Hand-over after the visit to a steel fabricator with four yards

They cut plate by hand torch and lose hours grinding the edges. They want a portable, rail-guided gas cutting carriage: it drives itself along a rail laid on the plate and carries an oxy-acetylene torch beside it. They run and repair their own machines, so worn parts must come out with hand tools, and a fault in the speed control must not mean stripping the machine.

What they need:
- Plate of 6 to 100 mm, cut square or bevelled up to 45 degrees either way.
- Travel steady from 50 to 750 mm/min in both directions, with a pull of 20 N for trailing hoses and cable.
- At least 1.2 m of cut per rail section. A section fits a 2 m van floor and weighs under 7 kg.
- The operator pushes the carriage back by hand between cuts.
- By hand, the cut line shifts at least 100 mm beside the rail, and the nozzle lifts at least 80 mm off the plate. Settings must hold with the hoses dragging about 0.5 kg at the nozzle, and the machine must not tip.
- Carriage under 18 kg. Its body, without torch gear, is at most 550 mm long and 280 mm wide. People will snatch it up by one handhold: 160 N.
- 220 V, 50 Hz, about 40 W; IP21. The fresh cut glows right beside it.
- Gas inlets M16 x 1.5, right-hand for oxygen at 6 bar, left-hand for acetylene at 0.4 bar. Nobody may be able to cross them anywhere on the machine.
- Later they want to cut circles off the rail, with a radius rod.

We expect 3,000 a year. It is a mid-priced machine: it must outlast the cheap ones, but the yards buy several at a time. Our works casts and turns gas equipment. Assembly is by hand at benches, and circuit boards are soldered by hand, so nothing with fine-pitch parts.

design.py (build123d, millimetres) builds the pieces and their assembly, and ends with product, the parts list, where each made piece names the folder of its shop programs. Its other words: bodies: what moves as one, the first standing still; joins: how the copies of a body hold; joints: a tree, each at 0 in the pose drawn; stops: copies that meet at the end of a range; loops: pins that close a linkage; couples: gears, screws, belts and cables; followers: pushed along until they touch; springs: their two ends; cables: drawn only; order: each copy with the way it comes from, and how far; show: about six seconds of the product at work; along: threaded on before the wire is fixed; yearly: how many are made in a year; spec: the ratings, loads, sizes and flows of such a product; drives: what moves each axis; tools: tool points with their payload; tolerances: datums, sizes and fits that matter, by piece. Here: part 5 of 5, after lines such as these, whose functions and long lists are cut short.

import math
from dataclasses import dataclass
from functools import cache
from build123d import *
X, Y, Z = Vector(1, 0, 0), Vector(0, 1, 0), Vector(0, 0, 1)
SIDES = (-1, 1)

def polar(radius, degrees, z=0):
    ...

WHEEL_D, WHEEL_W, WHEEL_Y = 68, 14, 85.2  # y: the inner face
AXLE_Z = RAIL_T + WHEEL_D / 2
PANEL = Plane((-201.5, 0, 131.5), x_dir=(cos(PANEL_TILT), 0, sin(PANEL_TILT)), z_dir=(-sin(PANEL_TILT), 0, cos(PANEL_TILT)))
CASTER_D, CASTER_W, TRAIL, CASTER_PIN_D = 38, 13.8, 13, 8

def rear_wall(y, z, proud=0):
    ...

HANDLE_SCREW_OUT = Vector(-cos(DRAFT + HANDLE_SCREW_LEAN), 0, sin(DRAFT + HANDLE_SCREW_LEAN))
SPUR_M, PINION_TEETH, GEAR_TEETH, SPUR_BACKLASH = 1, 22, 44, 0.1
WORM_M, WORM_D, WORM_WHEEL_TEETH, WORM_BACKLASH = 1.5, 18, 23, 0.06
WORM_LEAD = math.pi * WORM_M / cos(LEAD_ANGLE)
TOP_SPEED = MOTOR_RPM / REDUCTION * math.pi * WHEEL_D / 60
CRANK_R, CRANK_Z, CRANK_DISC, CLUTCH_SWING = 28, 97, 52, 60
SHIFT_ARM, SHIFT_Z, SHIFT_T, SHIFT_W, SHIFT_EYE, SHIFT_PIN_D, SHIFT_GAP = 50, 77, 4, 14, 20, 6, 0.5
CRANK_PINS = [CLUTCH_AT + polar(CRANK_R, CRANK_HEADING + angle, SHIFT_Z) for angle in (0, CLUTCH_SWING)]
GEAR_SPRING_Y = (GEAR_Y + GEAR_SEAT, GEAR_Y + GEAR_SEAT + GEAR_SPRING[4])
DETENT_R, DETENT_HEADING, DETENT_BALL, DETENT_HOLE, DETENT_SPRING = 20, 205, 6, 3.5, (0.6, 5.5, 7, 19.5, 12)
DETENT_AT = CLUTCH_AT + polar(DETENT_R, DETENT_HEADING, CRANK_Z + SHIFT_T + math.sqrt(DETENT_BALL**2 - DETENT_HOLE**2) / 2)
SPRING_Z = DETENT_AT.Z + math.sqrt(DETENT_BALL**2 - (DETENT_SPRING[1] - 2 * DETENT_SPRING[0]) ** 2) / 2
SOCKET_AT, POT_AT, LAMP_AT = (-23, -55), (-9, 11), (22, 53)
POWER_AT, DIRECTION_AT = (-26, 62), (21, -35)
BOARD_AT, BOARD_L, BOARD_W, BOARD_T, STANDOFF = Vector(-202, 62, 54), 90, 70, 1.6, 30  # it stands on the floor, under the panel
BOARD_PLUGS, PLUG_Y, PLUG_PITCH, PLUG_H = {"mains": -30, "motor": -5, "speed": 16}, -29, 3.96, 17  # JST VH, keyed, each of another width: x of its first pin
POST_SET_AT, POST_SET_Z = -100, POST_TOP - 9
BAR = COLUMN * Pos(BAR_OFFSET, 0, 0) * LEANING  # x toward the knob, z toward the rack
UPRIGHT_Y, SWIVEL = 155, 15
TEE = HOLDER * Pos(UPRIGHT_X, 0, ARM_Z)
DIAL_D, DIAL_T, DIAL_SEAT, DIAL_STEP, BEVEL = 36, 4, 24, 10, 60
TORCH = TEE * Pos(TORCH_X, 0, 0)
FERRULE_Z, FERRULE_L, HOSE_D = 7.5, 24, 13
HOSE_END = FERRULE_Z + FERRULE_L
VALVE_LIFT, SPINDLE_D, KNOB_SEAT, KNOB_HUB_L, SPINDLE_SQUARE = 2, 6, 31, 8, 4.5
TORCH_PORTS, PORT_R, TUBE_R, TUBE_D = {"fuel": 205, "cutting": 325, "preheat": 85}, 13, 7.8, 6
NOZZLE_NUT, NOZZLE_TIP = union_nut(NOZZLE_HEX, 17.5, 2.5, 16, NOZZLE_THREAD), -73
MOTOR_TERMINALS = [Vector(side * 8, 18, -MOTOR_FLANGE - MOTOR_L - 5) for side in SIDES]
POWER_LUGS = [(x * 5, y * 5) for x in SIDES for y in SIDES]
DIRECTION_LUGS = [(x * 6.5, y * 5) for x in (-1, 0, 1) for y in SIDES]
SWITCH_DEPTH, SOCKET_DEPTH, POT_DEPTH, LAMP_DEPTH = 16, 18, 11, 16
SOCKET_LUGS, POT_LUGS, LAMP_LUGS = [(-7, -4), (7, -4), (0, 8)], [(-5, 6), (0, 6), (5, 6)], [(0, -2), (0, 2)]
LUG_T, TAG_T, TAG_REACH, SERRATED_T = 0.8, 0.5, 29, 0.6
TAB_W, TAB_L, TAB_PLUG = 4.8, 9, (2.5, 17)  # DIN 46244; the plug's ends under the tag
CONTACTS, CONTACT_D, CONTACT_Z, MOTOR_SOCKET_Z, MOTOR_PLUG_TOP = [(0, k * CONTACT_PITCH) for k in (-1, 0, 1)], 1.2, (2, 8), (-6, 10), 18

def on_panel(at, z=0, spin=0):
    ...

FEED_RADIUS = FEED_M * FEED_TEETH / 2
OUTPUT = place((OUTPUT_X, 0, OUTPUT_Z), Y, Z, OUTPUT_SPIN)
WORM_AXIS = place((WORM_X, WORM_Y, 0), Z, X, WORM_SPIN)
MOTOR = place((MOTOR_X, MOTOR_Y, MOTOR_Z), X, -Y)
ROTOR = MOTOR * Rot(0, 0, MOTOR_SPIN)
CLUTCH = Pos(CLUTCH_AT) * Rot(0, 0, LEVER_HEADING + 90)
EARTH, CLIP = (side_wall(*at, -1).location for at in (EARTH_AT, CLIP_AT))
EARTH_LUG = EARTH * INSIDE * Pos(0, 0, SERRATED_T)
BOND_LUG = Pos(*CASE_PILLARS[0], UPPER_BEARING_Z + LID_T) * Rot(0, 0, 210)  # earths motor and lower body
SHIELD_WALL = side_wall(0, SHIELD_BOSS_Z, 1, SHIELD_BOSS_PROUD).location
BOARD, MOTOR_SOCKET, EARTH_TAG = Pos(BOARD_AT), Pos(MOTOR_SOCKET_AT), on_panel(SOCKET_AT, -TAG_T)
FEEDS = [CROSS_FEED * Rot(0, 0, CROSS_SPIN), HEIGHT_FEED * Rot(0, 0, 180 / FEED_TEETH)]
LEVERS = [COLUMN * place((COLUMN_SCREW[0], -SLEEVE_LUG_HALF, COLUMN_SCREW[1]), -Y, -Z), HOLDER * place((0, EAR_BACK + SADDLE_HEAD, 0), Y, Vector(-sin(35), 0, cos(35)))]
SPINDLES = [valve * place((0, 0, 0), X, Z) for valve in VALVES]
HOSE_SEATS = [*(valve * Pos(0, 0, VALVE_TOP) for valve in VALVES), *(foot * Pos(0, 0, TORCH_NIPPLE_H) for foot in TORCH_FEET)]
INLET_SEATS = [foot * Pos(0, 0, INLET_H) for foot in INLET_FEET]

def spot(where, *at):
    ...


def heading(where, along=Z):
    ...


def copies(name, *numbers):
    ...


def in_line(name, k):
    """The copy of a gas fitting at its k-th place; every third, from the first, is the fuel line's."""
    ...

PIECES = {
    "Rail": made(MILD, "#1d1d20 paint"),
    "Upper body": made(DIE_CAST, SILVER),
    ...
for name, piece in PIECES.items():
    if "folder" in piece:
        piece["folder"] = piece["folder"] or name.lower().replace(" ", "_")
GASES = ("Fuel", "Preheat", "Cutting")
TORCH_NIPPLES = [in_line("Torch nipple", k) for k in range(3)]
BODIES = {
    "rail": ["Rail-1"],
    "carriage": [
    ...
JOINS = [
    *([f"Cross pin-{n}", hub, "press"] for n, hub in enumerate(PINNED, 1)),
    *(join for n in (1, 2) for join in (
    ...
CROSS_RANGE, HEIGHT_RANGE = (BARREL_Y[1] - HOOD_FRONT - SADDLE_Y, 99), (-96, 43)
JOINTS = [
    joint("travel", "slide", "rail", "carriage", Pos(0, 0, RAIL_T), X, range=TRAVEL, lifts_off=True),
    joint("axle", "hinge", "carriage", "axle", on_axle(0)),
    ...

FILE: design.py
STOPS = [
    {"joint": "gear shift", "at": 0, "between": ["Sliding gear-1", "Axle clip-1"]},
    *({"joint": "clutch", "at": at, "between": ["Clutch crank-1", "Fork stop-1"]} for at in (0, CLUTCH_SWING)),
    {"joint": "cross slide", "at": CROSS_RANGE[0], "between": ["Saddle-1", "Column clamp-1"]},
    {"joint": "cross slide", "at": CROSS_RANGE[1], "between": ["Cross rack-1", "Feed pinion-1"]},
    *({"joint": "height slide", "at": end, "between": ["Height rack-1", "Feed pinion-2"]} for end in HEIGHT_RANGE),
    *({"joint": "bevel", "at": side * BEVEL, "between": ["Stop pin-1", "Torch arm-1"]} for side in SIDES),
    *({"joint": f"{gas.lower()} valve", "at": at, "between": [f"Spindle-{n}", other]} for n, gas in enumerate(GASES, 1) for at, other in ((0, in_line("Valve body", n - 1)), (360 * VALVE_LIFT, f"Stop washer-{n}"))),
]


def rolled(way, d):
    """The degrees that a wheel turns over a way."""
    return math.degrees(2 * way / d)


# As with the clutch engaged; out of mesh, the axle turns without the reducer
COUPLES = [
    {"follows": "axle", "drive": "travel", "ratio": rolled(1, WHEEL_D), "between": ["Drive wheel-2", "Rail-1"], "friction": True},
    {"follows": "output shaft", "drive": "axle", "ratio": -GEAR_TEETH / PINION_TEETH, "between": ["Spur pinion-1", "Sliding gear-1"]},
    {"follows": "worm shaft", "drive": "output shaft", "ratio": -WORM_WHEEL_TEETH, "between": ["Worm-2", "Worm wheel-2"]},
    {"follows": "rotor", "drive": "worm shaft", "ratio": WORM_WHEEL_TEETH, "between": ["Worm-1", "Worm wheel-1"]},
    {"follows": "cross knob", "drive": "cross slide", "ratio": rolled(1, 2 * FEED_RADIUS), "between": ["Feed pinion-1", "Cross rack-1"]},
    {"follows": "height knob", "drive": "height slide", "ratio": rolled(-1, 2 * FEED_RADIUS), "between": ["Feed pinion-2", "Height rack-1"]},
]


def run(d, finish, start, points, end, bodies=("carriage", "carriage")):
    """A cable from one end to the other, each a point with the way that the cable leaves it."""
    path = [start[0], *map(Vector, points), end[0]]
    ways = [start[1], *(((b - a).normalized() + (c - b).normalized()).normalized() for a, b, c in zip(path, path[1:], path[2:])), -end[1]]
    return {"d": d, "finish": finish, "through": [[bodies[2 * k >= len(path)], at, way] for k, (at, way) in enumerate(zip(path, ways))]}


def lug_of(at, places, depth, k):
    return spot(on_panel(at), *places[k], -depth - 5), -PANEL.z_dir


def plug(name, pitches):
    return spot(BOARD, BOARD_PLUGS[name] + pitches * PLUG_PITCH, PLUG_Y, BOARD_T + PLUG_H), Z


def barrel_of(lug):
    return spot(lug, 15, 0, 2), heading(lug, X)


def contact(k, way):
    """A pole of the motor's connector: on top of the plug, or under the socket."""
    return spot(MOTOR_SOCKET, *CONTACTS[k], MOTOR_PLUG_TOP if way > 0 else MOTOR_SOCKET_Z[0]), Z * way


def lead(finish, start, points, end):
    return run(1.8, f"{finish} rubber", start, points, end)


def socket_lug(k):
    return lug_of(SOCKET_AT, SOCKET_LUGS, SOCKET_DEPTH, k)


def power_lug(k):
    return lug_of(POWER_AT, POWER_LUGS, SWITCH_DEPTH, k)


def direction_lug(k):
    return lug_of(DIRECTION_AT, DIRECTION_LUGS, SWITCH_DEPTH, k)


def pot_lug(k):
    return lug_of(POT_AT, POT_LUGS, POT_DEPTH, k)


def lamp_lug(k):
    return lug_of(LAMP_AT, LAMP_LUGS, LAMP_DEPTH, k)


HOSE_PATHS = {
    "#c4203f rubber": [(-16, -29, 438), (-4, -43, 474), (39, -52, 497), (117, -26, 502), (181, 49, 478), (187, 108, 447), (164, 140, 399)],
    "#3a78c9 rubber": [(-17, 3, 436), (-14, -18, 471), (32, -32, 505), (107, -7, 507), (170, 70, 483), (181, 126, 450), (166, 156, 396)],
    "black rubber": [(9, 2, 428), (11, -40, 466), (51, -64, 482), (128, -48, 470), (190, 15, 450), (202, 106, 426), (184, 133, 394)],
}
HOSE_ENDS = [(spot(seat_, 0, 0, HOSE_END), heading(seat_)) for seat_ in HOSE_SEATS]
MOTOR_LEADS = [(spot(MOTOR, at), -X) for at in MOTOR_TERMINALS]

# Supply rails. 220 V AC, 1 A rms at the motor's rated load: mains socket, both poles of the power switch, plug J1 and the board's 1.25 A fuse in the live core; the lamp hangs behind the fuse.
# 0 to 110 V DC mean, 0.5 A (6 A peak at start): the board's thyristor, which passes part of each positive half wave, two chokes, plug J2, the direction switch (its centre is the stop), the motor's plug and socket, the motor.
# Half waves of 210 V peak, 15 mA: the board's divider, plug J3, the potentiometer, which sets the voltage that the motor is held to. No brake, encoder, sensor or fan.
# Earth runs from the mains socket to the panel's tag, from its tab to a screw of its own in the upper body, and through the motor's plug to the gearcase.
# No lead joins the halves of the body. Every lead of the panel ends in a plug, and has a loop that lets the panel lift while it is plugged in.
CABLES = [
    *(run(HOSE_D, finish, HOSE_ENDS[k], points, HOSE_ENDS[k + 3], ("carriage", "torch")) for k, (finish, points) in enumerate(HOSE_PATHS.items())),
    lead("brown", socket_lug(0), [(-231, -54, 97), (-233, -36, 95), (-233, 40, 98), (-232, 52, 99)], power_lug(0)),
    lead("blue", socket_lug(1), [(-216, -54, 98), (-222, -36, 95), (-225, 40, 95), (-228, 60, 96)], power_lug(1)),
    lead("green", socket_lug(2), [(-217, -46, 97), (-206, -49, 99), (-201, -55, 114)], (spot(EARTH_TAG, TAG_REACH - 6, 0, 0), -PANEL.z_dir)),
    lead("green", barrel_of(EARTH_LUG), [(-216, -99, 70), (-191, -99, 66), (-160, -96, 60), (-132, -86, 62), (-128, -66, 76), (-150, -60, 92), (-180, -60, 96), (-192, -56, 102)], (spot(EARTH_TAG, TAG_REACH, 0, -TAB_PLUG[1]), -PANEL.z_dir)),
    lead("green", contact(0, 1), [(-238, -68, 85), (-254, -78, 81), (-268, -62, 74), (-264, -40, 80), (-244, -36, 90), (-226, -45, 94)], socket_lug(2)),
    lead("green", contact(0, -1), [(-228, -63, 37), (-214, -66, 32), (-180, -68, 34), (-140, -74, 50), (-108, -78, 84)], barrel_of(BOND_LUG)),
    lead("brown", plug("mains", 0), [(-238, 26, 84), (-262, 11, 82), (-273, 36, 86), (-254, 58, 89), (-226, 56, 90)], power_lug(2)),
    lead("blue", plug("mains", 2), [(-230, 24, 86), (-256, 2, 76), (-271, 36, 76), (-254, 76, 88), (-226, 73, 96)], power_lug(3)),
    lead("brown", plug("mains", 4), [(-217, 41, 83), (-223, 70, 84), (-206, 92, 86), (-183, 81, 94), (-175, 57, 101)], lamp_lug(0)),
    lead("blue", power_lug(3), [(-215, 66, 101), (-197, 62, 103), (-182, 56, 104)], lamp_lug(1)),
    lead("grey", plug("speed", 0), [(-186, 41, 83), (-189, 70, 83), (-203, 76, 87), (-213, 52, 91), (-216, 25, 102)], pot_lug(0)),
    lead("white", plug("speed", 1), [(-181, 41, 83), (-181, 71, 83), (-198, 79, 91), (-208, 52, 94), (-210, 26, 103)], pot_lug(1)),
    lead("grey", plug("speed", 3), [(-173, 41, 83), (-173, 69, 84), (-190, 75, 95), (-202, 52, 97), (-205, 26, 104)], pot_lug(2)),
    lead("red", plug("motor", 2), [(-204, 29, 83), (-212, 5, 86), (-212, -30, 76), (-201, -67, 70), (-178, -71, 85), (-177, -48, 101)], direction_lug(2)),
    lead("black", plug("motor", 0), [(-211, 27, 83), (-218, 3, 83), (-217, -32, 72), (-203, -61, 77), (-185, -59, 90), (-180, -37, 97)], direction_lug(3)),
    lead("red", MOTOR_LEADS[1], [(-215, -23, 48), (-220, -42, 36), (-227, -53, 36)], contact(2, -1)),
    lead("black", MOTOR_LEADS[0], [(-213, -12, 47), (-213, -34, 35), (-217, -53, 31), (-228, -58, 35)], contact(1, -1)),
    lead("red", contact(2, 1), [(-227, -55, 87), (-213, -70, 89), (-210, -89, 74), (-200, -88, 50), (-190, -77, 56), (-188, -68, 88), (-187, -47, 100)], direction_lug(0)),
    lead("black", contact(1, 1), [(-228, -61, 84), (-219, -74, 83), (-216, -85, 64), (-205, -78, 46), (-197, -65, 62), (-194, -48, 94), (-188, -34, 102)], direction_lug(1)),
    lead("red", direction_lug(0), [(-181.5, -37.5, 105), (-175, -32.5, 105.5)], direction_lug(5)),
    lead("black", direction_lug(1), [(-183, -34, 103), (-176, -39, 103)], direction_lug(4)),
]


def put(names, way=None, travel=40, **more):
    step = {"put": [names] if isinstance(names, str) else names}
    return step | ({"from": way, "travel": travel} if way else {}) | more


def group(name, *steps):
    return {"group": name, "steps": list(steps)}


def each(name, ways, travel=40, first=1):
    return [put(f"{name}-{n}", way, travel) for n, way in enumerate(ways, first)]


UP_PANEL, OUT_REAR, OUT_NEAR, OUT_FAR = PANEL.z_dir, rear_wall(0, 0).z_dir, heading(EARTH), heading(SHIELD_WALL)
UP_TORCH, ALONG_ARM, UP_KNOB, UP_RACK = heading(TEE), heading(TEE, X), heading(BAR, X), heading(BAR)
ORDER = [
    group("worm shaft", put("Worm shaft-1"), put("Worm-2", -Z), put("Cross pin-2", heading(WORM_AXIS, X)), put("Worm wheel-1", Z), put("Cross pin-3", heading(WORM_AXIS, X)),
          put(["Inner ring-1", "Outer ring-1"], -Z), put(["Inner ring-2", "Outer ring-2"], Z)),
    group("motor", put(["Motor case-1", "Motor rotor-1"]), put("Worm-1", X), put("Cross pin-1", heading(ROTOR, X))),
    group("reducer", put("Gearcase-1"), *each("Output bush", (-Y, Y)), put("Worm wheel-2", Z, 70), put("Output shaft-1", Y, 120),
          put("Output clip-1", heading(OUTPUT, X), 60), put("Spur pinion-1", Y), put("Cross pin-5", heading(OUTPUT, X), 60),
          put("@worm shaft", Z, 80, aside={"Worm wheel-2": Y * 15}), put("Cross pin-4", heading(OUTPUT, X), 60), put(copies("Lid dowel", 1, 2), Z),
          put("@motor", -X, 60, lead=WORM_LEAD, at=MOTOR.position), put(copies("Motor screw", 1, 2), -X, 120),
          put(["Gasket-1", "Wave washer-1"], Z), put("Gearcase lid-1", Z), put("Bond lug-1", Z), put(copies("Lid screw", 1, 2, 3, 4), Z)),
    group("gear", put("Sliding gear-1"), put("Gear spring-1", Y), put("Spring cup-1", Y)),
    group("axle", put("Axle-1"), put("Feather key-1", Z)),
    group("chassis", put("Lower body-1"), put(copies("Locating dowel", 1, 2, 3, 4), Z), put("Axle bush-2", Y), put("Counterweight-1", Z), put(copies("Counterweight screw", 1, 2), -Z), put("@reducer", Z, 100), put(copies("Gearcase screw", 1, 2, 3, 4), -Z),
          put("@gear", path=[X * 2.2, (X + Z) * 3, Z * 60]), put("@axle", -Y, 200), put("Axle bush-1", -Y), put("Axle clip-2", Z), put("Axle clip-1", Z), put(copies("Wheel key", 1, 2), Z),
          *each("Drive wheel", (-Y, Y)), *each("Wheel cap", (-Y, Y)), *each("Wheel screw", (-Y, Y)),
          put(copies("Standoff", *range(1, 7)), Z), put(["Speed board-1", "Motor socket-1"], Z), put(copies("Board screw", *range(1, 7)), Z)),
    group("panel", put("Panel-1"), put("Mains socket-1", UP_PANEL), put(copies("Socket screw", 1, 2, 3), UP_PANEL), put("Earth tag-1", -UP_PANEL), put("Socket nut-1", -UP_PANEL), put("Socket cap-1", UP_PANEL),
          put(["Power switch-1", "Direction switch-1"], -UP_PANEL), put(copies("Switch collar", 1, 2), UP_PANEL), put(["Potentiometer-1", "Potentiometer shaft-1"], -UP_PANEL),
          put("Panel nut-1", UP_PANEL), put("Speed knob-1", UP_PANEL), put("Knob screw-1", PANEL.x_dir, 12), put("Lamp-1", UP_PANEL), put("Panel nut-2", -UP_PANEL), put("Earth plug-1", -UP_PANEL)),
    group("clutch", put("Clutch shaft-1"), put("Clutch crank-1", -Z), put("Fork washer-1", -Z), put("Fork nut-1", -Z), put("Fork pin-2", -Z), put("Fork nut-3", Z)),
    group("fork", put("Clutch fork-1"), put("Fork pin-1", -Z), put("Fork nut-2", Z)),
    group("pivot", put("Fork pivot-1"), put("Fork shim-1", Z)),
    group("top", put("Upper body-1"), put("Handle-1", OUT_REAR), put(copies("Handle screw", 1, 2), -HANDLE_SCREW_OUT, 240), put("Rod lock screw-1", -Z),
          put("Earth washer-1", OUT_NEAR), put("Earth screw-1", OUT_NEAR), put("Clip screw-1", OUT_NEAR),
          *(put(name, path=[OUT_NEAR * -15, Z * -50]) for name in ("Serrated washer-1", "Earth lug-1", "Earth nut-1", "Cable clip-1", "Clip nut-1")),
          put("Fork stop-1", -Z, 70), put("Detent spring-1", -Z, 80), put("Detent ball-1", -Z, 70), put("@clutch", -Z, 110), put("Clutch lever-1", Z), put("Cross pin-6", heading(CLUTCH, X)),
          put("@fork", -Z, 60), put("@pivot", -Z, 60), put("Data plate-1", Z), put(copies("Plate screw", 1, 2, 3, 4), Z)),
    *(group(f"caster {n}", put(f"Caster stem-{n}"), put(f"Caster fork-{n}", -Z), put(f"Stem washer-{n}", -Z), put(f"Stem screw-{n}", -Z), put(f"Caster wheel-{n}", -Z), put(f"Caster pin-{n}", -Y), put(f"Caster nut-{n}", Y)) for n in (1, 2)),
    group("carriage", put("@chassis"), put("@top", Z, 90), put(copies("Body screw", *range(1, 7)), -Z, 60), put(copies("Nose screw", 1, 2), Z, 80), put("@caster 1", -Z, 60), put("@caster 2", -Z, 60), put(copies("Wing screw", 1, 2), -X),
          put("Motor plug-1", Z, 90), put("@panel", UP_PANEL), put(copies("Panel washer", 1, 2, 3, 4), UP_PANEL), put(copies("Panel screw", 1, 2, 3, 4), UP_PANEL),
          put("Heat shield-1", OUT_FAR), put(copies("Spacer", 1, 2), OUT_FAR), put("Heat shield-2", OUT_FAR), put(copies("Shield screw", 1, 2), OUT_FAR)),
    put("Rail-1"), put("@carriage", Z), put("Post-1", Z), put(copies("Post screw", 1, 2, 3), Z),
    *(group(f"lever {n}", put(f"Lever screw-{n}"), put(handle, heading(LEVERS[n - 1], X))) for n, handle in enumerate(("Lever handle-1", "Short lever handle-1"), 1)),
    group("cross bar", put("Cross bar-1"), put("Cross rack-1", UP_RACK), put(copies("Cross rack screw", 1, 2), UP_RACK), put(copies("Rack pin", 1, 2, 3, 4), UP_RACK)),
    put("Column clamp-1", Z, 100), put("@lever 1", -Y), put("@cross bar", Y, 180), put(["Drag screw-1", "Spacer-3"], UP_KNOB), put("Long wing screw-1", UP_KNOB),
    put("Feed pinion-1", UP_KNOB), put("Pinion bush-1", UP_KNOB), put("Cross knob-1", UP_KNOB), put("Cross pin-7", heading(FEEDS[0], X)),
    put("Saddle-1", Y, 400), put("Spacer-4", -UP_KNOB), put("Saddle wing screw-1", -UP_KNOB), put("Holder-1", -Y, 20), put("@lever 2", Y),
    group("upright", put("Upright-1"), put("Height rack-1", ALONG_ARM), put(copies("Height rack screw", 1, 2), ALONG_ARM), put("Bevel clamp-1", -UP_TORCH), put("Upright pin-1", -Y)),
    group("arm", put("Torch arm-1"), put("Dial-1", -ALONG_ARM, 60)),
    group("height slide", put("@upright"), put("@arm", ALONG_ARM, 60), put("Stop pin-1", Y), put("Wing screw-3", -Y)),
    put("@height slide", -UP_TORCH, 150), put(copies("Long wing screw", 2, 3), Y),
    put("Feed pinion-2", -Y), put("Pinion bush-2", -Y), put("Height knob-1", -Y), put("Cross pin-8", heading(FEEDS[1], -X)),
    group("torch", put("Torch seat-1"), put("Torch plug-1", heading(TORCH, polar(1, TORCH_PORTS["cutting"]))), put(copies("Torch tube", 1, 2, 3), UP_TORCH), put("Torch head-1", UP_TORCH), put(TORCH_NIPPLES, UP_TORCH),
          put("Torch barrel-1", -UP_TORCH, 100), put("Nozzle-1", -UP_TORCH), put("Nozzle nut-1", -UP_TORCH, 70)),
    put("@torch", UP_TORCH, 100), put("Wing screw-4", Y),
    group("distributor", put("Distributor-1"), put(["Fuel nipple-1", "Oxygen nipple-1"], -X), put([in_line("Riser nipple", k) for k in range(3)], Z), put(copies("Inlet tail", 1, 2), -X), put(["Fuel nut-1", "Oxygen nut-1"], -X, 50)),
    put("@distributor", Z), put("Set screw-1", polar(1, POST_SET_AT)),
    *(step for n, (gas, out) in enumerate(zip(GASES, map(heading, SPINDLES)), 1) for step in (
        group(f"valve {n}", put(f"Valve tail-{n}"), put(in_line("Union nut", n - 1), Z), put(in_line("Valve body", n - 1), Z), put(f"Spindle-{n}", out), put(f"Stop washer-{n}", out),
              put(f"Packing-{n}", out), put(f"Gland nut-{n}", out), put(f"{gas} knob-1", out), put(f"Knob washer-{n}", out), put(f"Knob nut-{n}", out)),
        put(f"@valve {n}", Z, 100),
    )),
    *(step for n, (_, up) in enumerate(HOSE_ENDS, 1) for step in (group(f"hose end {n}", put(f"Hose tail-{n}"), put(in_line("Union nut", n + 2), up, 50), put(f"Ferrule-{n}", up)), put(f"@hose end {n}", up, 60))),
]

VALVE_NAMES = [f"{gas.lower()} valve" for gas in GASES]


def run_to(place):
    return {"travel": place, **dict.fromkeys(("near caster", "far caster"), rolled(place, CASTER_D))}


OPEN, SHUT = dict.fromkeys(VALVE_NAMES, 540), dict.fromkeys(VALVE_NAMES, 0)

product = {
    "name": "Rail-guided gas cutting carriage",
    "yearly": 3000,
    "pieces": PIECES,
    "bodies": BODIES,
    "joins": JOINS,
    "joints": JOINTS,
    "stops": STOPS,
    "couples": COUPLES,
    "loops": [{"between": ["fork", "clutch"], "type": "slot", "at": CRANK_PINS[0] + Z * SHIFT_T / 2, "axis": Z, "along": X}],
    "followers": [{"joint": "gear shift", "between": ["Sliding gear-1", "Fork pin-1"], "toward": -1}, {"joint": "detent", "between": ["Detent ball-1", "Clutch crank-1"], "toward": -1}],
    "springs": [
        {"copy": "Gear spring-1", "from": ["sliding gear", (0, GEAR_SPRING_Y[0], AXLE_Z)], "to": ["axle", (0, GEAR_SPRING_Y[1], AXLE_Z)]},
        {"copy": "Detent spring-1", "from": ["detent", (DETENT_AT.X, DETENT_AT.Y, SPRING_Z)], "to": ["carriage", (DETENT_AT.X, DETENT_AT.Y, SPRING_Z + DETENT_SPRING[4])]},
    ],
    # The wheels slip at about this pull, long before motor or gears are at their limit.
    "drives": [{"joint": "travel", "by": ["Motor case-1", "Motor rotor-1"], "rated": 20, "peak": 25, "speed": round(TOP_SPEED, 1), "brake": False}],
    "tools": [{"on": "Nozzle-1", "at": spot(TORCH, 0, 0, NOZZLE_TIP), "payload_kg": 0.5}],  # the drag of its hoses
    "tolerances": {"together": [["Cross rack", "Cross bar"]]},  # the rack is screwed down first, and the holes of its pins are reamed through both
    "cables": CABLES,
    "order": ORDER,
    "show": [
        {"move": {**run_to(-400), "swivel": -SWIVEL, "cross slide": 50}, "seconds": 1.2},
        {"move": {"height slide": -62, "bevel": 30, **OPEN}, "seconds": 1.2},
        {"move": {**run_to(400), "speed": -90}, "seconds": 3.2, "steady": True},
        {"move": {"height slide": 0, "bevel": 0, **SHUT}, "seconds": 1},
    ],
    "spec": {
        "grams": 16000 + 5800,
        "volts": 220,
        "watts": 40,
        "ip": 21,
        "mates": [["Oxygen nipple-1", "M16x1.5"], ["Fuel nipple-1", "M16x1.5"]],
        "loads": [{"on": "Handle-1", "newtons": 160, "way": (0, 0, 1)}],
        "flows": [
            {"of": gas, "bar": bar, "in": spot(INLET_SEATS[k > 0], 0, 0, -10), "out": spot(HOSE_SEATS[k], 0, 0, -8), "open": {name: 720}, "shut": {name: 0}, "bore": 1.5}
            for k, (name, (gas, bar)) in enumerate(zip(VALVE_NAMES, (("acetylene", 0.4), ("oxygen", 6), ("oxygen", 6))))
        ],
    },
}
